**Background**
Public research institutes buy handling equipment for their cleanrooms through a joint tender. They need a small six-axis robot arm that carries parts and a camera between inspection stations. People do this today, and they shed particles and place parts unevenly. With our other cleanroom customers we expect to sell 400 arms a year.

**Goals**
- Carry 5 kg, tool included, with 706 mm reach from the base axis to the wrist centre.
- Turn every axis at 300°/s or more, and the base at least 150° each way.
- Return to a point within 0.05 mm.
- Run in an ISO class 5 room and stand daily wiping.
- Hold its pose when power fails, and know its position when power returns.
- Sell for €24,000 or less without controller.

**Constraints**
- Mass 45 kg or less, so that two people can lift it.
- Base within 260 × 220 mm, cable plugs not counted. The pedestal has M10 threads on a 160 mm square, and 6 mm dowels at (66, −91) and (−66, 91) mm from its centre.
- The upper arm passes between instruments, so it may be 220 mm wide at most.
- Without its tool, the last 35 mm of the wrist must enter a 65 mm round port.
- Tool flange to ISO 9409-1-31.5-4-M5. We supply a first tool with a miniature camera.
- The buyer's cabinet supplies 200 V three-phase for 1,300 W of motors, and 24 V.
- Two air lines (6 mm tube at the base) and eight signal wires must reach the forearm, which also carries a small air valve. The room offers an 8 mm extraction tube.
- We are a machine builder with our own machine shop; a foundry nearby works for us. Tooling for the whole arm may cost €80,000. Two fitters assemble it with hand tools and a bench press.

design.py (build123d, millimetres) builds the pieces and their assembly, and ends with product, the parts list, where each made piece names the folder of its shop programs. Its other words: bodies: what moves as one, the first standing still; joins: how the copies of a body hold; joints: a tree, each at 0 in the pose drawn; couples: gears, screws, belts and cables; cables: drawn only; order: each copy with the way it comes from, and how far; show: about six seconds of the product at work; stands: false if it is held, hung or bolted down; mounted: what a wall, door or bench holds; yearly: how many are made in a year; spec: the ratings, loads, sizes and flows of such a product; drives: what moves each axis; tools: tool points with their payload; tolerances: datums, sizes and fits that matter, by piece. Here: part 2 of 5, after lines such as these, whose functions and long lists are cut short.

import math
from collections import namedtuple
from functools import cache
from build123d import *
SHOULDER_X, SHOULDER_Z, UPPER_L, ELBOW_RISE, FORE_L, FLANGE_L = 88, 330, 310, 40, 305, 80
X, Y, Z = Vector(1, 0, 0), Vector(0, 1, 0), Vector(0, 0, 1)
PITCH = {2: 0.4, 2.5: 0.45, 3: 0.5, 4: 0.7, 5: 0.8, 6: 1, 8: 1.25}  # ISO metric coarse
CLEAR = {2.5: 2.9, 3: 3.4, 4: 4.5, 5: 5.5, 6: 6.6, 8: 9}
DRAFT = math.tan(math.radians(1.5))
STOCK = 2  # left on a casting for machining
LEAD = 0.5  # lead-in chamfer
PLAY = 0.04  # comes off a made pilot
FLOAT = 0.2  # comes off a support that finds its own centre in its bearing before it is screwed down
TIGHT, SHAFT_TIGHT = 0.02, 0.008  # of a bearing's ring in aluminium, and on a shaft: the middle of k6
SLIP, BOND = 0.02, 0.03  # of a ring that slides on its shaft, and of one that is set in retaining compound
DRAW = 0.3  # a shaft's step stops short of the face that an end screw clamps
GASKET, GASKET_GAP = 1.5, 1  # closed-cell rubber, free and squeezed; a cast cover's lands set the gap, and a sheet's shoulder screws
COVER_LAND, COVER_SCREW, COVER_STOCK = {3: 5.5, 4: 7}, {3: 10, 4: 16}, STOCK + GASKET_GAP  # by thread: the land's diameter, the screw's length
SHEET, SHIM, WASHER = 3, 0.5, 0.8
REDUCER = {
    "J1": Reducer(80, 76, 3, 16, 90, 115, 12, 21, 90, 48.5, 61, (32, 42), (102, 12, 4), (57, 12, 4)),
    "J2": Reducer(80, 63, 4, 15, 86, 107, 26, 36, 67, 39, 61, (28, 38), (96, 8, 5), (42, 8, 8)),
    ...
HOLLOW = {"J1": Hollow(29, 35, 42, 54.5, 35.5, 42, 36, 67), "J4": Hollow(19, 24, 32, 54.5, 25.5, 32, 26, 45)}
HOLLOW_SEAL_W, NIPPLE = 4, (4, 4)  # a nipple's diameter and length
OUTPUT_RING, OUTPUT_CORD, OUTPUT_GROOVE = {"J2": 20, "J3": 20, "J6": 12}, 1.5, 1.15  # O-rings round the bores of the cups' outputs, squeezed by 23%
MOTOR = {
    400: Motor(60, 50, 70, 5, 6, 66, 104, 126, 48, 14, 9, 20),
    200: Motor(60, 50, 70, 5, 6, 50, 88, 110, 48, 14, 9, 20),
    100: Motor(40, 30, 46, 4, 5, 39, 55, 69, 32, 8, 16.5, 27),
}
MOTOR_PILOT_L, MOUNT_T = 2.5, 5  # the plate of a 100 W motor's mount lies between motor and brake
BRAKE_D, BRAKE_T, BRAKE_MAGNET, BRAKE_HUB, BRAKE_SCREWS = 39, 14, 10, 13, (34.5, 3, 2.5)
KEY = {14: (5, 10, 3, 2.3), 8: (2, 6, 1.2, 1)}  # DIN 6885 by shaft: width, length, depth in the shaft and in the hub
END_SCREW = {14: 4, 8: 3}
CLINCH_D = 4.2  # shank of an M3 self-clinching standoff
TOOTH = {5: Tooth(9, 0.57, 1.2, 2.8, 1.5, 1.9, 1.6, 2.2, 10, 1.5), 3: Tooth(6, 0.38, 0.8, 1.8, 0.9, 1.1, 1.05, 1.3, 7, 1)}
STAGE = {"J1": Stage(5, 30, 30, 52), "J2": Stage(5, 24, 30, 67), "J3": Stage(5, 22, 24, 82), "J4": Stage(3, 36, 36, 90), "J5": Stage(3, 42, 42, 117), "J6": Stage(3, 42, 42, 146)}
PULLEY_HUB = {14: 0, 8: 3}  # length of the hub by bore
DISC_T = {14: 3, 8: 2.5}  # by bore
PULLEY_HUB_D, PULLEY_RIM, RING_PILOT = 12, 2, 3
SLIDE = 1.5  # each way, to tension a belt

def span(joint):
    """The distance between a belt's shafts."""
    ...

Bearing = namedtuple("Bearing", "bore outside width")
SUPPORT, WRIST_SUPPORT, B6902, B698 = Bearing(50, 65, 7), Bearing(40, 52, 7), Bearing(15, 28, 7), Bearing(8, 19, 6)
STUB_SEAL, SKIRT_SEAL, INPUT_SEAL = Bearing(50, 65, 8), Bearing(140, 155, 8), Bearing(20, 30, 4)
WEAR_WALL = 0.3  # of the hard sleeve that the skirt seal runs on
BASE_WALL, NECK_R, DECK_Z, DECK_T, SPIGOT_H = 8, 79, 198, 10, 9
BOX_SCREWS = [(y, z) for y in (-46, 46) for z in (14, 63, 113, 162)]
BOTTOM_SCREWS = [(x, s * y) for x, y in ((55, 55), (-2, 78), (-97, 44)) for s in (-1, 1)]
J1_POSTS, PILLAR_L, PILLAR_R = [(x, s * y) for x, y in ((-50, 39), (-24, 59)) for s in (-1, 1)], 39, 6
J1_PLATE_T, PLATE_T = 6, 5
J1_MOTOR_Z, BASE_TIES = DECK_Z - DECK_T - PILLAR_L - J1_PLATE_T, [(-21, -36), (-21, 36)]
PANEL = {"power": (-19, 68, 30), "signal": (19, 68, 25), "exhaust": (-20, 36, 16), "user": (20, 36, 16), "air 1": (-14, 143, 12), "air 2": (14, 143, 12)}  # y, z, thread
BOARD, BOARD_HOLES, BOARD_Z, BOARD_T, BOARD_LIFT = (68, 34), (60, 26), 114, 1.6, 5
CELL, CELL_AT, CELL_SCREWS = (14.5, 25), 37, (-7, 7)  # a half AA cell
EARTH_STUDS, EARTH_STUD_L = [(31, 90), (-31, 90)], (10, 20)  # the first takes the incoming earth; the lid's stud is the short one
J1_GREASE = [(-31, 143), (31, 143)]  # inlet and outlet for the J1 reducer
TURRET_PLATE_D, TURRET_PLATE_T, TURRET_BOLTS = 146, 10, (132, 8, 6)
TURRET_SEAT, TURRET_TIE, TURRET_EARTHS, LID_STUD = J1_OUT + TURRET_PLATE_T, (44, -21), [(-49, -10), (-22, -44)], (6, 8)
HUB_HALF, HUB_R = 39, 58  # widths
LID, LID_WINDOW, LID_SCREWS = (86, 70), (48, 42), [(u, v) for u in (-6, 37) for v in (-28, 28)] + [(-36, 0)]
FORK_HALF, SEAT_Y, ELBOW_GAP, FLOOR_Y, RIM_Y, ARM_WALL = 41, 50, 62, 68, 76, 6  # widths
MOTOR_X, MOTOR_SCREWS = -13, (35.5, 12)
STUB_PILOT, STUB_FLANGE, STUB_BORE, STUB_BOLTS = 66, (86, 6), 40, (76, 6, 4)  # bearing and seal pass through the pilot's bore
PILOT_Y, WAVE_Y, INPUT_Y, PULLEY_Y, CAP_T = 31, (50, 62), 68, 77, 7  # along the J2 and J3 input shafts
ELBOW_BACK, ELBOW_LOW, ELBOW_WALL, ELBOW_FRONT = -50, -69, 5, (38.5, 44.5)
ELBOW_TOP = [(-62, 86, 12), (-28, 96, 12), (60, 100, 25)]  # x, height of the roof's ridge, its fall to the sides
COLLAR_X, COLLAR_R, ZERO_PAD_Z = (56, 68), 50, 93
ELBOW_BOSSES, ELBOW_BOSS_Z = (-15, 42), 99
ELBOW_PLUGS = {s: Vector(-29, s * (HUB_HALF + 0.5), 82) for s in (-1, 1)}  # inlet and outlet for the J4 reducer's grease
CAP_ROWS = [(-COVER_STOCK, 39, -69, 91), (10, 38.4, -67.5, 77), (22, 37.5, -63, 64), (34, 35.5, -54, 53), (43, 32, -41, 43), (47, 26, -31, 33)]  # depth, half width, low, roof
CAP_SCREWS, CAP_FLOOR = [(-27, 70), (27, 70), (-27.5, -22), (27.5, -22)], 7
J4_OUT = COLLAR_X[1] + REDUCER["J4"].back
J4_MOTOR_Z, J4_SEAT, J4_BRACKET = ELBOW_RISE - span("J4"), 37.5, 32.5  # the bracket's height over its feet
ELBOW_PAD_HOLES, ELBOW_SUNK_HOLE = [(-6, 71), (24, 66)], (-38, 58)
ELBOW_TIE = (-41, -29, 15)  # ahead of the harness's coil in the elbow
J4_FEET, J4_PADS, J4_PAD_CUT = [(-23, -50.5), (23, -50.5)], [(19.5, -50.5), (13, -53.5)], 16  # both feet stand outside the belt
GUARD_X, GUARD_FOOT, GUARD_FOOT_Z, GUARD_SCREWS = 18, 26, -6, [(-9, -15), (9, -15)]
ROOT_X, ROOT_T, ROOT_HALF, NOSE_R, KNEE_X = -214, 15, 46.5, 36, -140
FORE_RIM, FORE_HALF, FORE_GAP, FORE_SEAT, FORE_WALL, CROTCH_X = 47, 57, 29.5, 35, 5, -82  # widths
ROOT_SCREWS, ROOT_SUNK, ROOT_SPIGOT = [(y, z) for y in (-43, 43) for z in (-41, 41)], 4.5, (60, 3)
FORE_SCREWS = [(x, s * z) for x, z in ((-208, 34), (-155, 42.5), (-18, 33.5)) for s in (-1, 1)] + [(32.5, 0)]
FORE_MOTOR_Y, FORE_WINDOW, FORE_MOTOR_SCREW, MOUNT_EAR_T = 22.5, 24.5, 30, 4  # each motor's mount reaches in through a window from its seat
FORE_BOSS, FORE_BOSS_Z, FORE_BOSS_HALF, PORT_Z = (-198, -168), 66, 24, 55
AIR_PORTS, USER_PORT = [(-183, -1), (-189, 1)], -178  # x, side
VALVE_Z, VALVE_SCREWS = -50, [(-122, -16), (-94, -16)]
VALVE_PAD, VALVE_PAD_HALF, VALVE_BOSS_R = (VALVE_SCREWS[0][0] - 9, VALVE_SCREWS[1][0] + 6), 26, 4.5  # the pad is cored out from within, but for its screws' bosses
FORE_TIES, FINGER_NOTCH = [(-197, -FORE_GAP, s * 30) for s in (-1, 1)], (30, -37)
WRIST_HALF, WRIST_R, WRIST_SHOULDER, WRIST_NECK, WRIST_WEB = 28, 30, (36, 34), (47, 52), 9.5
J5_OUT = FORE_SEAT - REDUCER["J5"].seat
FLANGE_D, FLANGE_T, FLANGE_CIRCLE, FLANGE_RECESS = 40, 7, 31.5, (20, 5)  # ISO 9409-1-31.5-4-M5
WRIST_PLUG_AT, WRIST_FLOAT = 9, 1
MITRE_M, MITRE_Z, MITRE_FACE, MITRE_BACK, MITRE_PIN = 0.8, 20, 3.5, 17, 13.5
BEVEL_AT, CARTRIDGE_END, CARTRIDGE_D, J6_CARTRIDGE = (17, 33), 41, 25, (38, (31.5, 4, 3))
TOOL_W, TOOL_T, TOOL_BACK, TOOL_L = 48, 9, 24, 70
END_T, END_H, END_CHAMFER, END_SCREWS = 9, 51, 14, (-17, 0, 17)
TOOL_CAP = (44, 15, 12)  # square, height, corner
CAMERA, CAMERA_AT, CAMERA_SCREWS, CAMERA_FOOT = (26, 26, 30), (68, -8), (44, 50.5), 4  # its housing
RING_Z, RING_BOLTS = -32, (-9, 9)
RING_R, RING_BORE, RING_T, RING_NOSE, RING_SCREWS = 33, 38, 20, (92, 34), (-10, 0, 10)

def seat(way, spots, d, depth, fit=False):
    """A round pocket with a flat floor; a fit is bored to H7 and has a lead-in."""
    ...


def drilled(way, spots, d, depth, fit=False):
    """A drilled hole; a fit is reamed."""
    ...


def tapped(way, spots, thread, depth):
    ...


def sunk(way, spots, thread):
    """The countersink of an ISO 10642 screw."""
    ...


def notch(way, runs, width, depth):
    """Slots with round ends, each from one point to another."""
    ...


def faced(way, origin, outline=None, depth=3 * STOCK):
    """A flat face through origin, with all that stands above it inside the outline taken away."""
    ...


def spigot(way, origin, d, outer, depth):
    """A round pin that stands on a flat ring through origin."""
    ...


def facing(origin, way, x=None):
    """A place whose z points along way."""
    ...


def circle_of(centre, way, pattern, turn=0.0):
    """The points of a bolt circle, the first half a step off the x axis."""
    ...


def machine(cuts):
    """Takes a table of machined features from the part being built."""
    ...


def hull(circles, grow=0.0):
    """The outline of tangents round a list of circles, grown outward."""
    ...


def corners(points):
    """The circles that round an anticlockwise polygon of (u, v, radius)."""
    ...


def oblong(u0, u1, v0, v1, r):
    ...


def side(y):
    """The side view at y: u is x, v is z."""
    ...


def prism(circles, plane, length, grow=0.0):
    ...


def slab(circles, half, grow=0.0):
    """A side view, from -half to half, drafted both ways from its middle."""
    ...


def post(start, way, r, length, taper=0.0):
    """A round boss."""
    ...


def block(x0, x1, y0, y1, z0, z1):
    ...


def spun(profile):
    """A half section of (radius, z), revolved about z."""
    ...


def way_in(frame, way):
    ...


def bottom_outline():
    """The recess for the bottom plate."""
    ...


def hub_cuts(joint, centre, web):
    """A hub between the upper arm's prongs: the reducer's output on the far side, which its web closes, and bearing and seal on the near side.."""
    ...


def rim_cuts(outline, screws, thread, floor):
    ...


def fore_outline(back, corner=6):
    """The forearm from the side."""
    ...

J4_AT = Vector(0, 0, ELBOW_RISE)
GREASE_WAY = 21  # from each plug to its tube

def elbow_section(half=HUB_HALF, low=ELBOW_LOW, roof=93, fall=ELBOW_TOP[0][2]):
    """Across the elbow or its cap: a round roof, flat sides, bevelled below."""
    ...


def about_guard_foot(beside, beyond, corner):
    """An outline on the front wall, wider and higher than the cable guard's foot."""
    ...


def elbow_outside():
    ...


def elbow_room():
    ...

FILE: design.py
ELBOW_CUTS = {
    "rear face": faced(-X, X * ELBOW_BACK),
    "collar face": faced(X, X * COLLAR_X[1]),
    "front wall": faced(X, X * ELBOW_FRONT[1], oblong(-60, 60, -90, ELBOW_RISE - COLLAR_R - 0.5, 7)),
    "boss tops": faced(Z, Z * ELBOW_BOSS_Z),
    **hub_cuts("J3", Vector(0, 0, 0), 6),
    "J4 reducer bore": seat(X, [J4_AT + X * COLLAR_X[1]], REDUCER["J4"].body_d, COLLAR_X[1] - ELBOW_FRONT[0] + 1, True),
    "J4 reducer bolts": tapped(X, circle_of(J4_AT + X * COLLAR_X[1], X, REDUCER["J4"].bolts), 3, 8.5),
    "motor pads": notch(-X, [[(J4_SEAT - STOCK, s * y, z) for y, z in J4_PADS] for s in (-1, 1)], J4_PAD_CUT, STOCK),
    "tension slots": notch(X, [[(ELBOW_FRONT[1], y, z + way) for way in (-SLIDE, SLIDE)] for y, z in J4_FEET], CLEAR[4], ELBOW_FRONT[1] - J4_SEAT + 0.5),
    "guard channel": faced(-X, (J4_SEAT, 0, GUARD_FOOT_Z), about_guard_foot(0.1, 9, J4_PAD_CUT / 2 + 0.5), STOCK),
    "guard screws": drilled(X, [(ELBOW_FRONT[1], y, z) for y, z in GUARD_SCREWS], CLEAR[3], ELBOW_FRONT[1] - J4_SEAT + 1),
    "cap screws": tapped(-X, [(ELBOW_BACK, y, z) for y, z in CAP_SCREWS], 4, 10),
    "boss holes": tapped(Z, [(x, 0, ELBOW_BOSS_Z) for x in ELBOW_BOSSES], 6, 6),
    "near pad holes": tapped(-Y, [(x, -HUB_HALF - 1, z) for x, z in ELBOW_PAD_HOLES], 5, 5),
    "near collar holes": tapped(-Y, [(COLLAR_X[0] + 6.5, -COLLAR_R - 0.5, z) for z in (11, 39)], 5, 5),
    "inlet plug": tapped(-Y, [ELBOW_PLUGS[-1]], 5, 6.5),
    "grease inlet": drilled(-Y, [ELBOW_PLUGS[-1]], 4, GREASE_WAY + 1),
    "outlet plug": tapped(Y, [ELBOW_PLUGS[1]], 5, 6.5),
    "grease outlet": drilled(Y, [ELBOW_PLUGS[1]], 4, GREASE_WAY + 1),
    "recesses": seat(-Y, [(x, -HUB_HALF, z) for x, z in (ELBOW_SUNK_HOLE, ELBOW_TIE[::2])], 8, 2),
    "sunk hole": tapped(-Y, [(ELBOW_SUNK_HOLE[0], 2 - HUB_HALF, ELBOW_SUNK_HOLE[1])], 4, 5),
    "tie post": tapped(-Y, [(ELBOW_TIE[0], 2 - HUB_HALF, ELBOW_TIE[2])], 4, 10),
}


def make_elbow_housing():
    with BuildPart() as elbow:
        add(elbow_outside())
        add(elbow_room(), mode=Mode.SUBTRACT)
        machine(ELBOW_CUTS)
    return elbow.part


def cap_outside():
    """The elbow's rear cap: its rim lies on z = 0."""
    with BuildPart() as cap:
        add(Solid.make_loft([Plane.XY.offset(h) * hull(elbow_section(half, low, roof)) for h, half, low, roof in CAP_ROWS]))
        for y, z in CAP_SCREWS[:2]:
            add(post((y, z, -COVER_STOCK), Z, 8.8, 14, 0.1))
    return cap.part


def cap_room():
    deep = CAP_ROWS[-1][0]
    with BuildPart() as room:
        add(Solid.make_loft([Plane.XY.offset(h - 4 * (h + COVER_STOCK) / (deep + COVER_STOCK)) * hull(elbow_section(half - 4, low + 4, roof - 6)) for h, half, low, roof in CAP_ROWS]))
        for y, z in CAP_SCREWS:
            boss = [(y, z, 8), (y + math.copysign(15, y), z, 8) if z < 0 else (y, z + 20, 8)]  # runs into the wall
            add(Solid.make_loft([Plane.XY.offset(h) * hull(boss, h * DRAFT) for h in (-2 * COVER_STOCK, deep)], ruled=True), mode=Mode.SUBTRACT)
    return room.part


CAP_CUTS = {
    **rim_cuts(elbow_section(*CAP_ROWS[0][1:]), CAP_SCREWS, 4, CAP_FLOOR),
    "screw recesses": seat(Z, [(y, z, CAP_ROWS[-1][0]) for y, z in CAP_SCREWS], 10, CAP_ROWS[-1][0] - CAP_FLOOR),
}


def make_elbow_cap():
    with BuildPart() as cap:
        add(cap_outside())
        add(cap_room(), mode=Mode.SUBTRACT)
        machine(CAP_CUTS)
    return cap.part


# ================================================================ forearm
@cache
def fore_outside():
    x0, x1 = FORE_BOSS
    boss = corners([(x0 - 4, 40, 2), (x1, 40, 2), (x1, FORE_BOSS_Z, 3), (x0, FORE_BOSS_Z, 10)])
    with BuildPart() as fore:
        add(slab(fore_outline(ROOT_X - STOCK, 1.5), FORE_RIM + STOCK, -STOCK * DRAFT))
        add(slab(boss, FORE_BOSS_HALF))  # the user's air and wires come out here
        add(slab(oblong(*VALVE_PAD, VALVE_Z - 1.6, -38, 2), VALVE_PAD_HALF))
    return fore.part


@cache
def fore_room():
    inside, pad_floor = fore_outline(ROOT_X + 3, 10), Plane.XY.offset(VALVE_Z + FORE_WALL)
    valve_bosses = [prism([(x, y, VALVE_BOSS_R), (x, -VALVE_PAD_HALF, VALVE_BOSS_R)], pad_floor, 10) for x, y in VALVE_SCREWS]
    with BuildPart() as room:
        add(prism(inside, side(FORE_GAP), 2 * FORE_GAP, -FORE_WALL))
        split(bisect_by=Plane.YZ.offset(CROTCH_X - FORE_WALL), keep=Keep.BOTTOM)
        add(prism(inside, side(FORE_SEAT + STOCK + 22), 22, -FORE_WALL))
        add(prism(inside, side(-FORE_SEAT - STOCK), 22, -FORE_WALL))
        add(prism(oblong(ROOT_X + 10, CROTCH_X - 7, -FORE_WINDOW, FORE_WINDOW, 2), side(FORE_RIM), 2 * FORE_RIM))
        for joint, y in (("J5", FORE_RIM), ("J6", -20)):  # a finger reaches each motor's plugs through these
            add(prism(oblong(-span(joint) - FINGER_NOTCH[0] / 2, FINGER_NOTCH[0] / 2 - span(joint), FINGER_NOTCH[1], 0, 5), side(y), FORE_RIM - 20))
        add(prism(oblong(FORE_BOSS[0] + 2, FORE_BOSS[1] - 6, 30, FORE_BOSS_Z - 5, 6), side(19), 38))
        add(prism(oblong(*VALVE_PAD, -VALVE_PAD_HALF, VALVE_PAD_HALF, 2 * FORE_WALL), pad_floor, 10, -FORE_WALL) - valve_bosses)
        for x, z in FORE_SCREWS:
            for way in (Y, -Y):
                add(post(Vector(x, 0, z) + way * 33, way, 4, 30), mode=Mode.SUBTRACT)
        for y, z in ROOT_SCREWS:
            add(post((ROOT_X, y, z), X, 6.5, 17), mode=Mode.SUBTRACT)
    return room.part


def fore_fork():
    """The room for the wrist."""
    return prism(oblong(CROTCH_X, 60, -FORE_GAP, FORE_GAP, 8), Plane.XY.offset(-60), 120)


def fore_cuts():
    g, cuts = REDUCER["J5"], {}
    for name, way, joint in (("near", -Y, "J5"), ("far", Y, "J6")):
        cuts[name + " rim"] = faced(way, way * FORE_RIM)
        cuts[name + " motor seat"] = faced(way, way * FORE_SEAT - X * span(joint), oblong(-22.5, 22.5, -FORE_MOTOR_SCREW - 6, FORE_MOTOR_SCREW + 6, 5.5), FORE_RIM - FORE_SEAT)
        cuts[name + " flange seat"] = seat(way, [way * FORE_RIM], g.flange_d + 1, FORE_RIM - FORE_SEAT)
        cuts[name + " pivot bore"] = seat(way, [way * FORE_SEAT], g.body_d, FORE_SEAT - FORE_GAP + 1, True)
        cuts[name + " pivot screws"] = tapped(way, circle_of(way * FORE_SEAT, way, g.bolts), 3, FORE_SEAT - FORE_GAP + 1.5)
        cuts[name + " motor plate screws"] = tapped(way, [way * FORE_SEAT + (-span(joint), 0, z) for z in (-FORE_MOTOR_SCREW, FORE_MOTOR_SCREW)], 4, 7.5)
        cuts[name + " cover screws"] = tapped(way, [way * FORE_RIM + (x, 0, z) for x, z in FORE_SCREWS], 3, 8)
    for x, s in AIR_PORTS:
        cuts[("far" if s > 0 else "near") + " air port"] = tapped(Y * s, [(x, s * FORE_BOSS_HALF, PORT_Z)], 5, 7)
    cuts["user socket"] = tapped(Y, [(USER_PORT, FORE_BOSS_HALF, PORT_Z)], 8, 8)
    cuts["tie posts"] = tapped(-Y, [(x, -FORE_SEAT - STOCK, z) for x, _, z in FORE_TIES], 4, 9.5)
    cuts["valve pad"] = faced(-Z, (0, 0, VALVE_Z))
    cuts["valve screws"] = tapped(-Z, [(x, y, VALVE_Z) for x, y in VALVE_SCREWS], 3, 7)
    cuts["root face"] = faced(-X, X * ROOT_X)
    cuts["root pilot"] = seat(-X, [X * ROOT_X], ROOT_SPIGOT[0], 10, True)
    cuts["root screws"] = tapped(-X, [(ROOT_X, y, z) for y, z in ROOT_SCREWS], 4, 12)
    return cuts


FORE_CUTS = fore_cuts()


def make_forearm():
    with BuildPart() as fore:
        add(fore_outside())
        add(fore_fork(), mode=Mode.SUBTRACT)
        add(fore_room(), mode=Mode.SUBTRACT)
        machine(FORE_CUTS)
    return fore.part


SLEEVE_FLANGE, SLEEVE_D = 3, {"J1": HOLLOW["J1"].bore - 2, "J4": HOLLOW["J4"].bore - 1}


def sleeve_screws(joint):
    return SLEEVE_D[joint] + 8, 2, 3


COLLAR_BACK = COLLAR_X[1] + 1 - FORE_L
COLLAR_OUTLINE, COLLAR_SKIRT = oblong(-FORE_HALF, FORE_HALF, -ROOT_HALF - 0.5, ROOT_HALF + 0.5, 7), 2 * ROOT_HALF - 1
SKIRT_TAB = 16  # half the width of the zero mark's flat, on top of the skirt
SKIRT_OUTLINE = [(0, 0, COLLAR_SKIRT / 2), (SKIRT_TAB + 6, math.sqrt((COLLAR_SKIRT / 2 + 5.5) ** 2 - (SKIRT_TAB + 6) ** 2) + 0.1, -5.5), (SKIRT_TAB - 1, ROOT_HALF - 0.5, 1)]
SKIRT_OUTLINE += [(-u, v, r) for u, v, r in SKIRT_OUTLINE[:0:-1]]
COLLAR_CUTS = {
    "flange room": seat(-X, [X * COLLAR_BACK], REDUCER["J4"].flange_d + 2, 10),
    "body room": seat(-X, [X * COLLAR_BACK], REDUCER["J4"].body_d + 2, J4_OUT - FORE_L - COLLAR_BACK - 2),
    "output pilot": seat(-X, [X * (J4_OUT - FORE_L - 2)], REDUCER["J4"].out_d, 2, True),
    "sleeve hole": drilled(-X, [X * (J4_OUT - FORE_L)], SLEEVE_D["J4"], 7),
    "output bolts": drilled(-X, circle_of(X * (J4_OUT - FORE_L), -X, REDUCER["J4"].taps), CLEAR[3], 7),
    "root screw heads": seat(-X, [(ROOT_X - ROOT_T, y, z) for y, z in ROOT_SCREWS], 8, ROOT_SUNK),
    "root screws": drilled(X, [(ROOT_X, y, z) for y, z in ROOT_SCREWS], CLEAR[4], ROOT_T - ROOT_SUNK + 1),
    "sleeve screws": tapped(X, circle_of(X * (ROOT_X + ROOT_SPIGOT[1]), X, sleeve_screws("J4")), 3, 7.5),
    "spigot": spigot(X, X * ROOT_X, ROOT_SPIGOT[0] - PLAY, 160, ROOT_SPIGOT[1]),
}
COLLAR_HOLE = {"zero pin hole": tapped(-Z, [(ROOT_X - ROOT_T / 2, 0, -ROOT_HALF - 0.5)], 6, 7)}  # takes the pin by which J4 is zeroed


def make_forearm_collar():
    with BuildPart() as collar:
        add(prism(COLLAR_OUTLINE, Plane.YZ.offset(ROOT_X - ROOT_T), ROOT_T + ROOT_SPIGOT[1]))
        add(prism(SKIRT_OUTLINE, Plane.YZ.offset(COLLAR_BACK), ROOT_X - ROOT_T - COLLAR_BACK))  # the skirt over the J4 reducer's flange
        machine(COLLAR_CUTS | COLLAR_HOLE)
    return collar.part


# ================================================================ wrist
WRIST_OUTLINE = [(0, 0, WRIST_R), (WRIST_SHOULDER[0] - 3, 3 - WRIST_SHOULDER[1], 3), (WRIST_SHOULDER[0] - 3, WRIST_SHOULDER[1] - 3, 3)]
CARTRIDGE_SEAT = X * FORE_SEAT
WRIST_FLANK = math.atan2(*WRIST_OUTLINE[2][1::-1]) + math.acos((WRIST_R - 3) / math.hypot(*WRIST_OUTLINE[2][:2]))  # the way that its two flat flanks look
WRIST_PLUGS = [facing((0, 0, 0), (math.cos(WRIST_FLANK), 0, s * math.sin(WRIST_FLANK))) * Pos(WRIST_PLUG_AT, 0, WRIST_R) for s in (-1, 1)]
WRIST_PORTS = {name: tapped(way_in(at, Z), [at.position], 5, 18) for name, at in zip(("grease inlet", "grease outlet"), WRIST_PLUGS)}  # into the mitre gears' room
WRIST_CUTS = {
    "J5 reducer recess": seat(-Y, [-Y * WRIST_HALF], REDUCER["J5"].body_d + 2, WRIST_HALF - J5_OUT - 1.5),
    "J5 output pilot": seat(-Y, [-Y * (J5_OUT + 1.5)], REDUCER["J5"].out_d, 1.5, True),
    "bearing bore": seat(Y, [Y * WRIST_HALF], WRIST_SUPPORT.outside - TIGHT, WRIST_SUPPORT.width, True),
    "inner ring relief": seat(Y, [Y * (WRIST_HALF - WRIST_SUPPORT.width)], WRIST_SUPPORT.outside - 5, 1),
    "gear room": seat(Y, [Y * (WRIST_HALF - WRIST_SUPPORT.width)], 34, WRIST_HALF - WRIST_SUPPORT.width + WRIST_WEB),
    "J5 output screws": drilled(Y, circle_of(-Y * WRIST_WEB, Y, REDUCER["J5"].taps), CLEAR[4], 6),
    "J5 countersinks": sunk(Y, circle_of(-Y * WRIST_WEB, Y, REDUCER["J5"].taps), 4),
    "J6 reducer pilot": seat(X, [X * WRIST_NECK[0]], REDUCER["J6"].rear_d, WRIST_NECK[0] - FORE_SEAT, True),
    "cartridge bore": seat(X, [CARTRIDGE_SEAT], CARTRIDGE_D, FORE_SEAT - BEVEL_AT[0] + 0.5, True),
    "gear passage": seat(X, [CARTRIDGE_SEAT], 18.5, FORE_SEAT - 11),
    "cartridge screws": tapped(X, circle_of(CARTRIDGE_SEAT, X, J6_CARTRIDGE[1]), 3, 6.5),
    "J6 reducer screws": tapped(X, circle_of(X * WRIST_NECK[0], X, REDUCER["J6"].bolts), 3, 7.5),
    "clip screw": tapped(X, [(WRIST_SHOULDER[0], 0, -30)], 4, 7.5),  # takes the user's cable clip
}


def make_wrist_housing():
    with BuildPart() as wrist:
        add(prism(WRIST_OUTLINE, side(WRIST_HALF), 2 * WRIST_HALF))
        with BuildSketch(Plane.YZ.offset(WRIST_SHOULDER[0])):
            Circle(WRIST_NECK[1] / 2)
        extrude(amount=WRIST_NECK[0] - WRIST_SHOULDER[0])
        machine(WRIST_CUTS | WRIST_PORTS)
    return wrist.part


# ================================================================ turned pieces
Turned = namedtuple("Turned", "outside inside cuts")  # (diameter, z) from the low end to the high end


def steps(*lands, lead=(LEAD, LEAD)):
    """A stepped profile from (diameter, from, to); lead chamfers its two ends, and is negative in a bore."""
    points = [p for d, a, b in lands for p in ((d, a), (d, b))]
    (d0, z0), (d1, z1), (c0, c1) = points[0], points[-1], lead
    start = [(d0 - 2 * c0, z0), (d0, z0 + abs(c0))] if c0 else [(d0, z0)]
    end = [(d1, z1 - abs(c1)), (d1 - 2 * c1, z1)] if c1 else [(d1, z1)]
    return start + points[1:-1] + end


def bored(*lands, lead=LEAD):
    return steps(*lands, lead=(-lead, -lead))


def make_turned(t):
    inside = t.inside or [(0, t.outside[0][1]), (0, t.outside[-1][1])]
    with BuildPart() as piece:
        with BuildSketch(Plane.XZ):
            Polygon(*[(d / 2, z) for d, z in t.outside + inside[::-1]], align=None)
        revolve(axis=Axis.Z)
        machine(t.cuts)
    return piece.part


def through(pattern, top, depth):
    """Clearance holes on a bolt circle."""
    return drilled(Z, circle_of(Z * top, Z, pattern), CLEAR[pattern[2]], depth + 1)


def key_z(shaft, tip):
    """The middle of the key next to a shaft's tip: a thick shaft's seat is open to the tip, a thin one's is closed."""
    return tip - KEY[shaft][1] / 2 - (shaft == 8)


def keyseat(shaft, z, run_out=0):
    width, length, depth, _ = KEY[shaft]
    half = (length - width) / 2
    return notch(X, [((shaft / 2, 0, z - half), (shaft / 2, 0, z + half + run_out))], width, depth)


TURRET_PLATE = Turned(
    steps((88, -2, 0), (TURRET_PLATE_D - 3 * PLAY, 0, TURRET_PLATE_T)),
    bored((REDUCER["J1"].out_d, -2, 0), (SLEEVE_D["J1"], 0, TURRET_PLATE_T)),
    {
        "output bolts": through(REDUCER["J1"].taps, TURRET_PLATE_T, TURRET_PLATE_T),
        "turret bolts": through(TURRET_BOLTS, TURRET_PLATE_T, TURRET_PLATE_T),
        "sleeve screws": tapped(Z, circle_of(Z * TURRET_PLATE_T, Z, sleeve_screws("J1")), 3, 6.5),
        "tie post and earth screws": tapped(Z, [(*at, TURRET_PLATE_T) for at in (TURRET_TIE, *TURRET_EARTHS)], 4, TURRET_PLATE_T + 2),
    },
)

STUB_END = SEAT_Y - HUB_HALF + STUB_SEAL.width + SUPPORT.width
# The track is hardened and ground for the seal, and slides in the bearing on fitting paste: the reducer alone holds the link along its axis.
# Only the outer ring is pressed, which takes 0.014 at most from the bearing's 0.018 to 0.036 of clearance.
STUB_TRACK, RUN_OUT = (SUPPORT.bore - SLIP, SEAT_Y - HUB_HALF - 0.5, STUB_END), 0.3
STUB = Turned(
    steps((STUB_FLANGE[0], -STUB_FLANGE[1], 0), (STUB_PILOT - FLOAT, 0, SEAT_Y - FORK_HALF), (STUB_TRACK[0] + RUN_OUT, SEAT_Y - FORK_HALF, STUB_TRACK[1]), STUB_TRACK, lead=(LEAD, 1)),
    bored((STUB_PILOT - 10, -STUB_FLANGE[1], 2))[:-2] + [(STUB_PILOT - 10, 1), (STUB_BORE, 8)] + bored((STUB_BORE, 8, STUB_END), lead=2)[2:],
    {"screw holes": drilled(-Z, circle_of(-Z * STUB_FLANGE[1], Z, STUB_BOLTS), CLEAR[4], STUB_FLANGE[1] + 1)},
)
CAP_Y, CAP_LAND, O_RING = SEAT_Y + 10, 9, 2
SEAL_Y = INPUT_Y - 0.5  # the back of the input shaft's seal


def grease_ports(joint):
    """Inlet and outlet in an input cap, just outside the pulley's rim."""
    return [Vector(s * (REDUCER[joint].rear_d / 2 - 3), 0, CAP_LAND) for s in (-1, 1)]


def input_cap(joint):
    g, seal, bearing = REDUCER[joint], SEAL_Y - CAP_Y, INPUT_Y - CAP_Y + B6902.width
    floor, top = g.length - g.back + 0.3, PULLEY_Y - CAP_Y - 0.5
    inside = steps((g.rear_d + 2.7 * O_RING, 0, 0.8 * O_RING), (g.rear_d, 0.8 * O_RING, floor), lead=(0, 0))
    inside += steps((INPUT_SEAL.outside, floor, seal), (B6902.outside + BOND, seal, bearing), (B6902.outside - 4, bearing, top), lead=(-LEAD, 0))
    cuts = {"screw holes": through(g.bolts, CAP_T, CAP_T), "grease ports": tapped(Z, grease_ports(joint), 5, CAP_LAND - floor + 2)}
    return Turned(steps((g.flange_d, 0, CAP_T), (g.rear_d + 4, CAP_T, CAP_LAND), (38, CAP_LAND, top)), inside, cuts)


INPUT_TIP = PULLEY_Y + MOTOR[400].tip - MOTOR[400].shoulder
INPUT_TRACK = (INPUT_SEAL.bore, WAVE_Y[1], INPUT_Y - 1.5)  # hardened and ground for the seal; both end screws clamp their stacks against this collar
INPUT_SHAFT = Turned(
    steps((B698.bore + SHAFT_TIGHT, PILOT_Y + DRAW, WAVE_Y[0] + DRAW), (14 - SLIP, WAVE_Y[0] + DRAW, WAVE_Y[1]), INPUT_TRACK, lead=(0.3, 0))
    + [(18, INPUT_Y)]
    + steps((B6902.bore - SLIP, INPUT_Y, PULLEY_Y - DRAW), (14 - SLIP, PULLEY_Y - DRAW, INPUT_TIP), lead=(0, LEAD)),
    None,
    {
        "pulley screw": tapped(Z, [Z * INPUT_TIP], END_SCREW[14], 9.5),
        "bearing screw": tapped(-Z, [Z * (PILOT_Y + DRAW)], 5, 11),
        "wave generator key": keyseat(14, sum(WAVE_Y) / 2),
        "pulley key": keyseat(14, key_z(14, INPUT_TIP), 3),
    },
)
WAVE_SPACER = Turned(steps((11, PILOT_Y + B698.width, 41), (15.6, 41, WAVE_Y[0]), lead=(0.2, 0.2)), bored((B698.bore + 0.1, PILOT_Y + B698.width, WAVE_Y[0]), lead=0.3), {})
BEVEL_SHOULDER = BEVEL_AT[1] + B698.width
BEVEL_TIP = BEVEL_SHOULDER + MOTOR[100].tip - MOTOR[100].shoulder
BEVEL_SHAFT = Turned(
    steps((6 - SLIP, 7, MITRE_BACK), (B698.bore + SHAFT_TIGHT, MITRE_BACK, BEVEL_AT[0] + B698.width), (10, BEVEL_AT[0] + B698.width, BEVEL_AT[1]), (B698.bore - SLIP, BEVEL_AT[1], BEVEL_TIP), lead=(0.3, 0.3)),
    None,
    {"end screw": tapped(Z, [Z * BEVEL_TIP], END_SCREW[8], 8), "key": keyseat(8, key_z(8, BEVEL_TIP)), "cross pin": drilled(X, [(3, 0, MITRE_PIN)], 2, 7)},
)
CARTRIDGE_BORE = steps((B698.outside + BOND, BEVEL_AT[0], BEVEL_SHOULDER), (16, BEVEL_SHOULDER, CARTRIDGE_END), lead=(-LEAD, 0))
CARTRIDGE_FLANGE = (FORE_SEAT + SHIM, FORE_SEAT + SHIM + 3)  # each stands on a shim, which sets its mitre gear
PIVOT_CARTRIDGE = Turned(
    steps(
        (CARTRIDGE_D, BEVEL_AT[0], WRIST_HALF - WRIST_SUPPORT.width),
        (WRIST_SUPPORT.bore - SLIP, WRIST_HALF - WRIST_SUPPORT.width, WRIST_HALF + WRIST_FLOAT),  # it slides in the wrist bearing on fitting paste, and comes out for a new shim or gear
        (REDUCER["J5"].body_d - FLOAT, WRIST_HALF + WRIST_FLOAT, CARTRIDGE_FLANGE[0]),
        (REDUCER["J5"].flange_d, *CARTRIDGE_FLANGE),
        (CARTRIDGE_D, CARTRIDGE_FLANGE[1], CARTRIDGE_END),
    ),
    CARTRIDGE_BORE,
    {"screw holes": through(REDUCER["J5"].bolts, CARTRIDGE_FLANGE[1], 3), "jacking threads": tapped(Z, circle_of(Z * CARTRIDGE_FLANGE[1], Z, (REDUCER["J5"].bolts[0], 2)), 3, 4.5)},
)
WRIST_CARTRIDGE = Turned(
    steps((CARTRIDGE_D - PLAY, BEVEL_AT[0], CARTRIDGE_FLANGE[0]), (J6_CARTRIDGE[0], *CARTRIDGE_FLANGE), (CARTRIDGE_D - 2, CARTRIDGE_FLANGE[1], CARTRIDGE_END)),
    CARTRIDGE_BORE,
    {"screw holes": through(J6_CARTRIDGE[1], CARTRIDGE_FLANGE[1], 3)},
)


def sleeve(joint, length):
    """Lines a hollow input shaft, so that the cables don't rub on it."""
    d, top = SLEEVE_D[joint], SLEEVE_FLANGE
    return Turned(steps((d - 0.1, -length, 0), (d + 15, 0, top), lead=(0.2, 0.3)), steps((d - 2, -length, top), lead=(-0.3, -1)), {"screw holes": through(sleeve_screws(joint), top, top)})


J1_SLEEVE, J4_SLEEVE = sleeve("J1", 80), sleeve("J4", 77)
# Eight screws between the user's holes clamp the flange with 18 kN: it slips at 39 N m, and its edge unloads at 100 N m.
FLANGE_PILOT, FLANGE_SUNK = (OUTPUT_RING["J6"], 4), 2.8
FLANGE_SCREWS = circle_of((0, 0, 0), Z, REDUCER["J6"].taps)
TOOL_FLANGE = Turned(
    steps((FLANGE_PILOT[0] - PLAY, -FLANGE_T - FLANGE_PILOT[1], -FLANGE_T), (FLANGE_D, -FLANGE_T, 0)),
    [(0, -FLANGE_T - FLANGE_PILOT[1]), (0, -FLANGE_RECESS[1]), *steps((FLANGE_RECESS[0], -FLANGE_RECESS[1], 0), lead=(0, -0.3))],
    {
        "screw heads": seat(Z, FLANGE_SCREWS, 5, FLANGE_SUNK),
        "screw holes": drilled(Z, [p - Z * FLANGE_SUNK for p in FLANGE_SCREWS], CLEAR[2.5], FLANGE_T - FLANGE_SUNK + 1),
        "tool screws": tapped(Z, circle_of((0, 0, 0), Z, (FLANGE_CIRCLE, 4)), 5, FLANGE_T + 2),
        "pin hole": drilled(Z, [X * FLANGE_CIRCLE / 2], 5, FLANGE_T + 1, True),
    },
)


def tip_radius(pitch, teeth):
    return teeth * pitch / (2 * math.pi) - TOOTH[pitch].land


def rim_d(pitch, teeth):
    return round(2 * tip_radius(pitch, teeth) + 2 * PULLEY_RIM)


def grooves(pitch, teeth, top):
    t, r = TOOTH[pitch], tip_radius(pitch, teeth)
    ways = [X.rotate(Axis.Z, k * 360 / teeth) for k in range(teeth)]
    return notch(Z, [(w * (r - t.groove_depth + t.groove_r) + Z * top, w * (r + 1) + Z * top) for w in ways], 2 * t.groove_r, t.face)


def pulley(pitch, teeth, bore):
    """Keyed on a shaft; the disc under its end screw is its second flange."""
    t, hub = TOOTH[pitch], PULLEY_HUB[bore]
    top = hub + t.rim + t.face
    lands = [(PULLEY_HUB_D, 0, hub)] * bool(hub) + [(rim_d(pitch, teeth), hub, hub + t.rim), (2 * tip_radius(pitch, teeth), hub + t.rim, top)]
    return Turned(steps(*lands, lead=(0.2, 0)), bored((bore, 0, top), lead=0.3), {"grooves": grooves(pitch, teeth, top)})


def make_pulley(pitch, teeth, bore):
    width, _, _, depth = KEY[bore]
    with BuildPart() as wheel:
        add(make_turned(pulley(pitch, teeth, bore)))
        add(block(0, bore / 2 + depth, -width / 2, width / 2, -1, 20), mode=Mode.SUBTRACT)  # keyway
    return wheel.part


def ring_pulley(joint):
    """Screwed to the end of a hollow input shaft."""
    (pitch, _, teeth, _), h = STAGE[joint], HOLLOW[joint]
    top = RING_PILOT + TOOTH[pitch].face
    outside = steps((rim_d(pitch, teeth), 0, RING_PILOT), (2 * tip_radius(pitch, teeth), RING_PILOT, top), lead=(0.2, 0))
    return Turned(outside, bored((h.end_d, 0, RING_PILOT - 1), (h.bore, RING_PILOT - 1, top), lead=0.3), {"screw holes": through((h.circle, 6, 3), top, top), "grooves": grooves(pitch, teeth, top)})


# ================================================================ cut from sheet
Flat = namedtuple("Flat", "outline thickness windows holes slots cuts")  # holes: (u, v, d); slots: (u, v, along, width)


def make_flat(f):
    with BuildPart() as plate:
        with BuildSketch():
            add(Face(hull(f.outline), [hull(w) for w in f.windows]) if len(f.outline) > 1 else Face(Wire.make_circle(f.outline[0][2])))
            for u, v, d in f.holes:
                with Locations((u, v)):
                    Circle(d / 2, mode=Mode.SUBTRACT)
            for u, v, along, width in f.slots:
                with Locations((u, v)):
                    SlotCenterToCenter(2 * SLIDE, width, rotation=along, mode=Mode.SUBTRACT)
        extrude(amount=f.thickness)
        machine(f.cuts)
    return plate.part


def motor_plate(watts, outline, thickness, slots=(), holes=(), **cuts):
    m = MOTOR[watts]
    screws = tapped(Z, circle_of(Z * thickness, Z, (m.circle, 4)), m.screw, thickness + 2)
    return Flat(outline, thickness, [], [(0, 0, m.pilot + 0.2), *holes], slots, {"motor screws": screws, **cuts})


J1_EARS = [(x + span("J1"), y) for x, y in J1_POSTS]
J1_TIES = [(x + span("J1"), y) for x, y in BASE_TIES]
J1_PLATE = motor_plate(
    400,
    [(-25, -25, 6), (*J1_EARS[2], 8), (*J1_TIES[0], 6), (span("J1"), 0, -24), (*J1_TIES[1], 6), (*J1_EARS[3], 8), (-25, 25, 6)],  # hollowed for the ring pulley's screws
    J1_PLATE_T,
    [(u, v, 0, CLEAR[4]) for u, v in J1_EARS],
    ties=tapped(Z, [(*at, J1_PLATE_T) for at in J1_TIES], 4, J1_PLATE_T + 2),
)
EAR_U, EAR_V = MOTOR_SCREWS[0] + 5, MOTOR_SCREWS[1] + 8
QUARTER = [(EAR_U, EAR_V, 5), (30, EAR_V, 1), (30, 30, 3)]
ARM_PLATE = motor_plate(
    400,
    corners([(su * u, sv * v, r) for su, sv in ((1, 1), (-1, 1), (-1, -1), (1, -1)) for u, v, r in QUARTER[:: su * sv]]),
    PLATE_T,
    [(su * MOTOR_SCREWS[0], sv * MOTOR_SCREWS[1], 90, CLEAR[4]) for su in (-1, 1) for sv in (-1, 1)],
)


def shim(bore, outside, screws):
    """Cut in steps of 0.05 from 0.2 to 0.8 thick, and chosen to set the mitre gears' backlash; the middle one is drawn."""
    return Flat([(0, 0, outside / 2)], SHIM, [], [(0, 0, bore + 0.3)] + [(p.X, p.Y, CLEAR[3]) for p in circle_of((0, 0, 0), Z, screws)], [], {})


PIVOT_SHIM, WRIST_SHIM = shim(REDUCER["J5"].body_d, REDUCER["J5"].flange_d, REDUCER["J5"].bolts), shim(CARTRIDGE_D, *J6_CARTRIDGE)


def pulley_disc(pitch, teeth, bore):
    t, screw = DISC_T[bore], END_SCREW[bore]
    return Turned(steps((rim_d(pitch, teeth), 0, t), lead=(0, 0)), steps((CLEAR[screw], 0, t), lead=(0, 0)), {"countersink": sunk(Z, [Z * t], screw)})


def gasket_for(plate, window, holes):
    return Flat(plate, GASKET, [window], [(u, v, CLEAR[5]) for u, v in holes], [], {})


BOTTOM_T = 3
BOTTOM_PLATE = Flat([(u, v, r - 0.5) for u, v, r in bottom_outline()], BOTTOM_T, [], [(u, v, CLEAR[3]) for u, v in BOTTOM_SCREWS], [], {"countersinks": sunk(Z, [(u, v, BOTTOM_T) for u, v in BOTTOM_SCREWS], 3)})
PANEL_OUTLINE = oblong(-54, 54, 5, 171, 6)
BOARD_SPOTS = [(su * BOARD_HOLES[0] / 2, sv * BOARD_HOLES[1] / 2) for su in (-1, 1) for sv in (-1, 1)]
PANEL_PLATE = Flat(
    PANEL_OUTLINE,
    SHEET,
    [],
    [(-y, z, CLEAR[5]) for y, z in BOX_SCREWS] + [(-y, z, d + 0.3) for y, z, d in PANEL.values()] + [(u, v + BOARD_Z, CLINCH_D) for u, v in BOARD_SPOTS] + [(*at, 4) for at in EARTH_STUDS],
    [],
    {"cell holder screws": tapped(Z, [(0, CELL_AT + dz, SHEET) for dz in CELL_SCREWS], 3, SHEET + 2), "grease ports": tapped(Z, [(-y, z, SHEET) for y, z in J1_GREASE], 5, SHEET + 2)},
)
PANEL_GASKET = gasket_for(PANEL_OUTLINE, oblong(-40, 40, 20, 156, 8), BOX_SCREWS)
LID_OUTLINE = corners([(-LID[0] / 2, -14, 8), (-29, -LID[1] / 2, 8), (LID[0] / 2, -LID[1] / 2, 5), (LID[0] / 2, LID[1] / 2, 5), (-29, LID[1] / 2, 8), (-LID[0] / 2, 14, 8)])
TURRET_LID = Flat(LID_OUTLINE, SHEET, [], [(u, v, CLEAR[5]) for u, v in LID_SCREWS] + [(*LID_STUD, 4)], [], {})
LID_GASKET = gasket_for(LID_OUTLINE, oblong(-LID_WINDOW[0] / 2, LID_WINDOW[0] / 2, -LID_WINDOW[1] / 2, LID_WINDOW[1] / 2, 8), LID_SCREWS)
BATTERY_BOARD = Flat(oblong(-BOARD[0] / 2, BOARD[0] / 2, -BOARD[1] / 2, BOARD[1] / 2, 2), BOARD_T, [], [(u, v, 3.2) for u, v in BOARD_SPOTS], [], {})


def make_cap_gasket():
    section = elbow_section(roof=ELBOW_TOP[0][1] + 3)
    with BuildPart() as gasket:
        with BuildSketch():
            add(Face(hull(section), [hull(section, -ELBOW_WALL)]))
            with Locations(*CAP_SCREWS):
                Circle(7.5)
                Circle(COVER_LAND[4] / 2, mode=Mode.SUBTRACT)
        extrude(amount=GASKET)
    return gasket.part


def make_turret_plate():
    return make_turned(TURRET_PLATE)


def make_stub():
    return make_turned(STUB)


def make_input_shaft():
    return make_turned(INPUT_SHAFT)


def make_wave_spacer():
    return make_turned(WAVE_SPACER)


def make_bevel_shaft():
    return make_turned(BEVEL_SHAFT)


def make_pivot_cartridge():
    return make_turned(PIVOT_CARTRIDGE)


def make_wrist_cartridge():
    return make_turned(WRIST_CARTRIDGE)


def make_j1_sleeve():
    return make_turned(J1_SLEEVE)


def make_j4_sleeve():
    return make_turned(J4_SLEEVE)


def make_tool_flange():
    return make_turned(TOOL_FLANGE)


def make_input_cap(joint):
    return make_turned(input_cap(joint))


def make_ring_pulley(joint):
    return make_turned(ring_pulley(joint))


def make_pulley_disc(pitch, teeth, bore):
    return make_turned(pulley_disc(pitch, teeth, bore))


def make_j1_motor_plate():
    return make_flat(J1_PLATE)


def make_arm_motor_plate():
    return make_flat(ARM_PLATE)


def make_pivot_shim():
    return make_flat(PIVOT_SHIM)


def make_wrist_shim():
    return make_flat(WRIST_SHIM)


def make_bottom_plate():
    return make_flat(BOTTOM_PLATE)


def make_connector_plate():
    return make_flat(PANEL_PLATE)


def make_connector_plate_gasket():
    return make_flat(PANEL_GASKET)


def make_turret_lid():
    return make_flat(TURRET_LID)


def make_lid_gasket():
    return make_flat(LID_GASKET)


def make_battery_board():
    return make_flat(BATTERY_BOARD)


# ================================================================ motor mounts and cable guard
def make_milled(outline, thickness, cuts):
    with BuildPart() as piece:
        add(prism(outline, Plane.XY, thickness))
        machine(cuts)
    return piece.part


PILLAR_HOLES = [(s * math.dist(J1_POSTS[0], J1_POSTS[2]) / 2, 0) for s in (-1, 1)]
PILLAR_OUTLINE = [(u, v, PILLAR_R) for u, v in PILLAR_HOLES]
PILLAR_CUTS = {
    "deck screws": tapped(Z, [(u, v, PILLAR_L) for u, v in PILLAR_HOLES], 4, 13),
    "plate screws": tapped(-Z, [(u, v, 0) for u, v in PILLAR_HOLES], 4, 13),
}
BRACKET_HALF = [(20.5, 20, 3), (-2.5, 20, 5.5), (-2.5, 28.5, 2), (-8, 28.5, 3), (-20.5, 20.3, 3)]  # z = 0 lies on the J4 motor's flange, and x points at the reducer
BRACKET_OUTLINE = corners(BRACKET_HALF + [(u, -v, r) for u, v, r in BRACKET_HALF[::-1]])
BRACKET_FEET, BRAKE_ROOM = J4_BRACKET - MOUNT_T, BRAKE_D + 1


def small_motor_cuts():
    """A mount's plate takes the motor on one side and the brake on the other; z = 0 lies on the motor's flange."""
    m = MOTOR[100]
    return {
        "motor pilot": seat(-Z, [(0, 0, 0)], m.pilot + 0.1, MOTOR_PILOT_L + 0.3, True),
        "shaft hole": drilled(-Z, [Z * (MOTOR_PILOT_L + 0.3)], BRAKE_HUB + 1, MOUNT_T - MOTOR_PILOT_L + 1),
        "motor screws": tapped(-Z, circle_of((0, 0, 0), Z, (m.circle, 4)), m.screw, MOUNT_T + 1.5),
        "brake screws": tapped(-Z, circle_of((0, 0, 0), Z, BRAKE_SCREWS), BRAKE_SCREWS[2], MOUNT_T + 1),
    }


BRACKET_CUTS = {
    "belt's way": faced(Z, Z * MOUNT_T, oblong(-3.5, 30, -36, 36, 6.5), BRACKET_FEET),
    "gap between the feet": faced(Z, Z * MOUNT_T, oblong(-30, 0, -12, 12, 6.5), BRACKET_FEET),
    "room for brake and pulley": seat(Z, [Z * J4_BRACKET], BRAKE_ROOM, BRACKET_FEET),
    **small_motor_cuts(),
    "foot screws": tapped(Z, [(z - J4_MOTOR_Z, y, J4_BRACKET) for y, z in J4_FEET], 4, 10),
}
GUARD_H, GUARD_BODY, GUARD_T, GUARD_RELIEF, GUARD_HALF = J4_SEAT - GUARD_X, 6, 3, 2.5, 19.5  # z = 0 lies on the guard's face toward the harness, on J4, and x points away from the motor
GUARD_END, GUARD_HEEL = (GUARD_FOOT_Z - ELBOW_RISE + s * GUARD_FOOT / 2 for s in (-1, 1))
GUARD_HEAD = [(22, 10, 10), (16, 27, 3), (5, 27, 3), (-1, GUARD_HALF, 5.5)]  # it widens above the J3 hubs
GUARD_LEG = [(GUARD_END, GUARD_HALF, 3), (GUARD_END, -GUARD_FOOT / 2, 1), (-24, -GUARD_FOOT / 2, 5.5), (-20, -GUARD_HALF, 3)]  # its far flank passes the heads of the J3 bolts
GUARD_OUTLINE = corners(GUARD_HEAD + GUARD_LEG + [(u, -v, r) for u, v, r in GUARD_HEAD[::-1]])
GUARD_CUTS = {
    "face over the belt": faced(Z, Z * GUARD_BODY, oblong(GUARD_HEEL, 32, -36, 36, 8.5), GUARD_H),
    "belt's way": faced(Z, Z * GUARD_BODY, oblong(GUARD_END - 10, GUARD_HEEL + 10, GUARD_FOOT / 2, 32, 8.5), GUARD_H),
    "room for the pulley's screws": faced(Z, Z * GUARD_T, oblong(-18, 32, -36, 36, 8.5), GUARD_H),
    "way for the J3 bolts": faced(-Z, Z * GUARD_RELIEF, oblong(GUARD_END - 10, 12 - ELBOW_RISE, -30, 30, 8.5), GUARD_RELIEF),
    "sleeve hole": seat(Z, [Z * GUARD_T], SLEEVE_D["J4"] + 2, GUARD_T + 0.5),
    "foot screws": tapped(Z, [(z - ELBOW_RISE, y, GUARD_H) for y, z in GUARD_SCREWS], 3, 9),
}
MOUNT_STEP, MOUNT_HALF = FORE_SEAT - FORE_MOTOR_Y, FORE_WINDOW - 0.5  # a wrist motor's mount is a channel with two ears
MOUNT_H, MOUNT_OUTLINE = MOUNT_STEP + MOUNT_EAR_T, oblong(-FORE_MOTOR_SCREW - 5.5, FORE_MOTOR_SCREW + 5.5, -20.5, 20.5, 5)
MOUNT_EARS = [Vector(s * FORE_MOTOR_SCREW, 0, MOUNT_H) for s in (-1, 1)]
MOUNT_CUTS = {
    "channel": faced(Z, Z * MOUNT_T, oblong(-BRAKE_ROOM / 2, BRAKE_ROOM / 2, -32, 32, 8.5), MOUNT_H - MOUNT_T),
    "tension slots": notch(Z, [(p - Y * SLIDE, p + Y * SLIDE) for p in MOUNT_EARS], CLEAR[4], MOUNT_EAR_T + 0.5),
    "first ear": faced(-Z, Z * MOUNT_STEP, oblong(MOUNT_HALF, MOUNT_HALF + 20, -32, 32, 8.5), MOUNT_STEP),
    "second ear": faced(-Z, Z * MOUNT_STEP, oblong(-MOUNT_HALF - 20, -MOUNT_HALF, -32, 32, 8.5), MOUNT_STEP),
    **small_motor_cuts(),
}


def make_motor_pillar():
    return make_milled(PILLAR_OUTLINE, PILLAR_L, PILLAR_CUTS)


def make_j4_motor_bracket():
    return make_milled(BRACKET_OUTLINE, J4_BRACKET, BRACKET_CUTS)


def make_j4_cable_guard():
    return make_milled(GUARD_OUTLINE, GUARD_H, GUARD_CUTS)


def make_wrist_motor_mount():
    return make_milled(MOUNT_OUTLINE, MOUNT_H, MOUNT_CUTS)


# ================================================================ the user's tool, in the flange's frame
TOOL_BOLTS, TOOL_CAP_SUNK = circle_of((0, 0, 0), Z, (FLANGE_CIRCLE, 4)), 10
END_X = TOOL_L + END_T
TOOL_PLATE_OUTLINE = oblong(-TOOL_BACK, TOOL_L, -TOOL_W / 2, TOOL_W / 2, 1)
TOOL_PLATE_CUTS = {
    "flange bolts": drilled(Z, [p + Z * TOOL_T for p in TOOL_BOLTS], CLEAR[5], TOOL_T + 1),
    "pin hole": drilled(Z, [(FLANGE_CIRCLE / 2, 0, TOOL_T)], 5, TOOL_T + 1, True),
    "end plate screws": tapped(X, [(TOOL_L, y, TOOL_T / 2) for y in END_SCREWS], 4, 9),
    "camera screws": tapped(Y, [(x, TOOL_W / 2, TOOL_T / 2) for x in CAMERA_SCREWS], 3, 7.5),
}
TOOL_CAP_OUTLINE = oblong(-TOOL_CAP[0] / 2, TOOL_CAP[0] / 2, -TOOL_CAP[0] / 2, TOOL_CAP[0] / 2, TOOL_CAP[2])
TOOL_CAP_CUTS = {
    "bolt heads": seat(Z, [p + Z * TOOL_CAP[1] for p in TOOL_BOLTS], 9.5, TOOL_CAP_SUNK),
    "bolt holes": drilled(Z, [p + Z * (TOOL_CAP[1] - TOOL_CAP_SUNK) for p in TOOL_BOLTS], CLEAR[5], 6),
}
END_LOW = TOOL_T - END_H
END_OUTLINE = corners([(s * u, v, 1) for s in (1, -1) for u, v in [(TOOL_W / 2 - END_CHAMFER / 2, END_LOW), (TOOL_W / 2, END_LOW + END_CHAMFER), (TOOL_W / 2, TOOL_T)][::s]])
END_CUTS = {  # z = 0 lies on the tool plate's end
    "screw heads": seat(Z, [(y, TOOL_T / 2, END_T) for y in END_SCREWS], 7.6, 4),
    "screw holes": drilled(Z, [(y, TOOL_T / 2, END_T - 4) for y in END_SCREWS], CLEAR[4], END_T - 3),
    "ring bolts": drilled(Z, [(y, RING_Z, END_T) for y in RING_BOLTS], CLEAR[4], END_T + 1),
}
RING_AT = RING_R - 3  # z = 0 is its underside and x = 0 lies on the end plate
RING_CUTS = {
    "bore": seat(Z, [(RING_AT + 3, 0, RING_T)], RING_BORE, RING_T + 1),
    "ring bolts": tapped(-X, [(0, y, RING_T / 2) for y in RING_BOLTS], 4, 9),
    "nose screw heads": seat(X, [(RING_NOSE[0], y, RING_T / 2) for y in RING_SCREWS], 8, 3),
    "nose screws": tapped(X, [(RING_NOSE[0] - 3, y, RING_T / 2) for y in RING_SCREWS], 4, 9.5),
}


def make_tool_plate():
    return make_milled(TOOL_PLATE_OUTLINE, TOOL_T, TOOL_PLATE_CUTS)


def make_tool_cap():
    return make_milled(TOOL_CAP_OUTLINE, TOOL_CAP[1], TOOL_CAP_CUTS)


def make_tool_end_plate():
    return make_milled(END_OUTLINE, END_T, END_CUTS)


def ring_outline():
    with BuildSketch(mode=Mode.PRIVATE) as plan:
        with Locations((RING_AT, 0)):
            Circle(RING_R)
        with Locations((RING_AT, 0)):
            Rectangle(RING_NOSE[0] - RING_AT, RING_NOSE[1], align=(Align.MIN, Align.CENTER))
        split(bisect_by=Plane.YZ)
        fillet([v for v in plan.vertices() if RING_AT < v.X < RING_NOSE[0] - 1], 14)
        fillet(plan.vertices().group_by(Axis.X)[-1], 2)
    return plan.wire()


def make_tool_ring():
    with BuildPart() as ring:
        extrude(Face(ring_outline()), amount=RING_T, dir=Z)
        machine(RING_CUTS)
    return ring.part


# ================================================================ bought parts, drawn simply
HEAD = {  # diameter, height, key
    "ISO4762": {2.5: (4.5, 2.5, 2), 3: (5.5, 3, 2.5), 4: (7, 4, 3), 5: (8.5, 5, 4), 6: (10, 6, 5), 8: (13, 8, 6)},
    "ISO7380": {3: (5.7, 1.65, 2), 4: (7.6, 2.2, 2.5), 5: (9.5, 2.75, 3)},
    "ISO10642": {3: (6.72, 1.86, 2), 4: (8.96, 2.48, 2.5)},
}


@cache
def make_screw(standard, thread, length, shoulder=0):
    """With a shoulder, that and the head are one size up, and length is the thread's."""
    size, end = thread + bool(shoulder), -length - shoulder
    d, h, key = HEAD[standard][size]
    r, tip = size / 2, 0.6 * PITCH[thread]
    shank = [(0, end), (thread / 2 - tip, end), (thread / 2, end + tip)] + [(thread / 2, -shoulder), (r, -shoulder)] * bool(shoulder)
    head, top = {
        "ISO4762": ([(r, 0), (d / 2, 0), (d / 2, 0.9 * h), (0.45 * d, h)], h),
        "ISO7380": ([(r, 0), (d / 2, 0), (d / 2, 0.15 * h), (0.4 * d, 0.65 * h), (0.24 * d, h)], h),
        "ISO10642": ([(r, -h), (d / 2, 0)], 0),
    }[standard]
    with BuildPart() as screw:
        add(spun([*shank, *head, (0, top)]))
        with BuildSketch(Plane.XY.offset(top)):
            RegularPolygon(key / 2, 6, major_radius=False)
        extrude(amount=-0.55 * h, mode=Mode.SUBTRACT)
    return screw.part


@cache
def make_ring(bore, outside, length):
    with BuildPart() as ring:
        with BuildSketch():
            Circle(outside / 2)
            if bore:
                Circle(bore / 2, mode=Mode.SUBTRACT)
        extrude(amount=length)
    return ring.part


def raceway(b, play=0.0):
    """The inner ring's outside. The thin bearings' inner rings slide on their journals, so these are drawn with the groove by which the balls hold them."""
    rib, groove = (b.bore + 0.32 * (b.outside - b.bore)) / 2 + play, 0.06 * (b.outside - b.bore)
    return rib, [(rib - deep, b.width / 2 + along * (groove - 3 * play)) for deep, along in ((0, -1.5), (groove, -0.5), (groove, 0.5), (0, 1.5)) if b in (SUPPORT, WRIST_SUPPORT)]


def make_inner_ring(b):
    rib, groove = raceway(b)
    return spun([(b.bore / 2, 0), (rib, 0), *groove, (rib, b.width), (b.bore / 2, b.width)])


def make_outer_ring(b):
    """With the balls and shields."""
    r, (rib, balls), ring = b.outside / 2, raceway(b, 0.05), b.outside / 2 - 0.15 * (b.outside - b.bore)
    return spun([(rib, 0.3), (ring, 0.3), (ring, 0), (r, 0), (r, b.width), (ring, b.width), (ring, b.width - 0.3), (rib, b.width - 0.3), *balls[::-1]])


def make_lip_seal(b):
    """Its back lies on z = 0."""
    r, out, w, k = b.bore / 2, b.outside / 2, b.width, b.width / 8
    return spun([(r + k, 0), (out, 0), (out, w), (out - 1.5 * k, w), (out - 1.5 * k, 1.8 * k), (r + 2.6 * k, 1.8 * k), (r + 2.6 * k, w - k), (r + 0.8 * k, w - k), (r, w - 2.5 * k), (r + k, 2.5 * k)])


def make_wear_sleeve():
    """Its upper edge is rolled in, and leads the seal's lip on."""
    r, t = SKIRT_SEAL.bore / 2, WEAR_WALL
    return spun([(r - t, 0), (r, 0), (r, SPIGOT_H), (r - 1, SPIGOT_H + 2.5), (r - 1 - t, SPIGOT_H + 2.5), (r - t, SPIGOT_H)])


def make_o_ring(bore, cord):
    return Solid.make_torus((bore + cord) / 2, cord / 2)


def make_key(shaft):
    """In its place on a shaft along z."""
    width, length, depth, _ = KEY[shaft]
    with BuildPart() as key:
        with BuildSketch(Plane.YZ.offset(shaft / 2 - depth)):
            SlotOverall(length, width, rotation=90)
        extrude(amount=width)
    return key.part


def keyway(shaft, z0, z1):
    return block(0, shaft / 2 + KEY[shaft][3], -KEY[shaft][0] / 2, KEY[shaft][0] / 2, z0, z1)


def shaft_end(shaft, tip):
    """The keyseat and the end screw's hole of a bought shaft."""
    return {"key": keyseat(shaft, key_z(shaft, tip), 3 * (shaft == 14)), "end screw": tapped(Z, [Z * tip], END_SCREW[shaft], 9.5 if shaft == 14 else 7)}


def reducer_housing_holes(joint):
    g = REDUCER[joint]
    if joint == "J1":
        return {"bolts": tapped(-Z, circle_of(-Z * g.back, Z, g.bolts), g.bolts[2], g.back - g.seat)}
    if joint == "J6":
        return {"bolts": through(g.bolts, 0, g.back), "heads": sunk(Z, circle_of(-Z * g.proud, Z, g.bolts), g.bolts[2])}
    return {"bolts": through(g.bolts, -g.seat, g.back - g.seat - 1)}


def hollow_seal(joint):
    return Bearing(HOLLOW[joint].shaft, HOLLOW[joint].seal_d, HOLLOW_SEAL_W)


def nipples(joint):
    """The tips of a hollow unit's grease inlet and outlet."""
    h = HOLLOW[joint]
    return [(X if joint == "J1" else Y).rotate(Axis.Z, s * h.nipple_angle) * h.nipple_r - Z * (REDUCER[joint].length + NIPPLE[1]) for s in (-1, 1)]
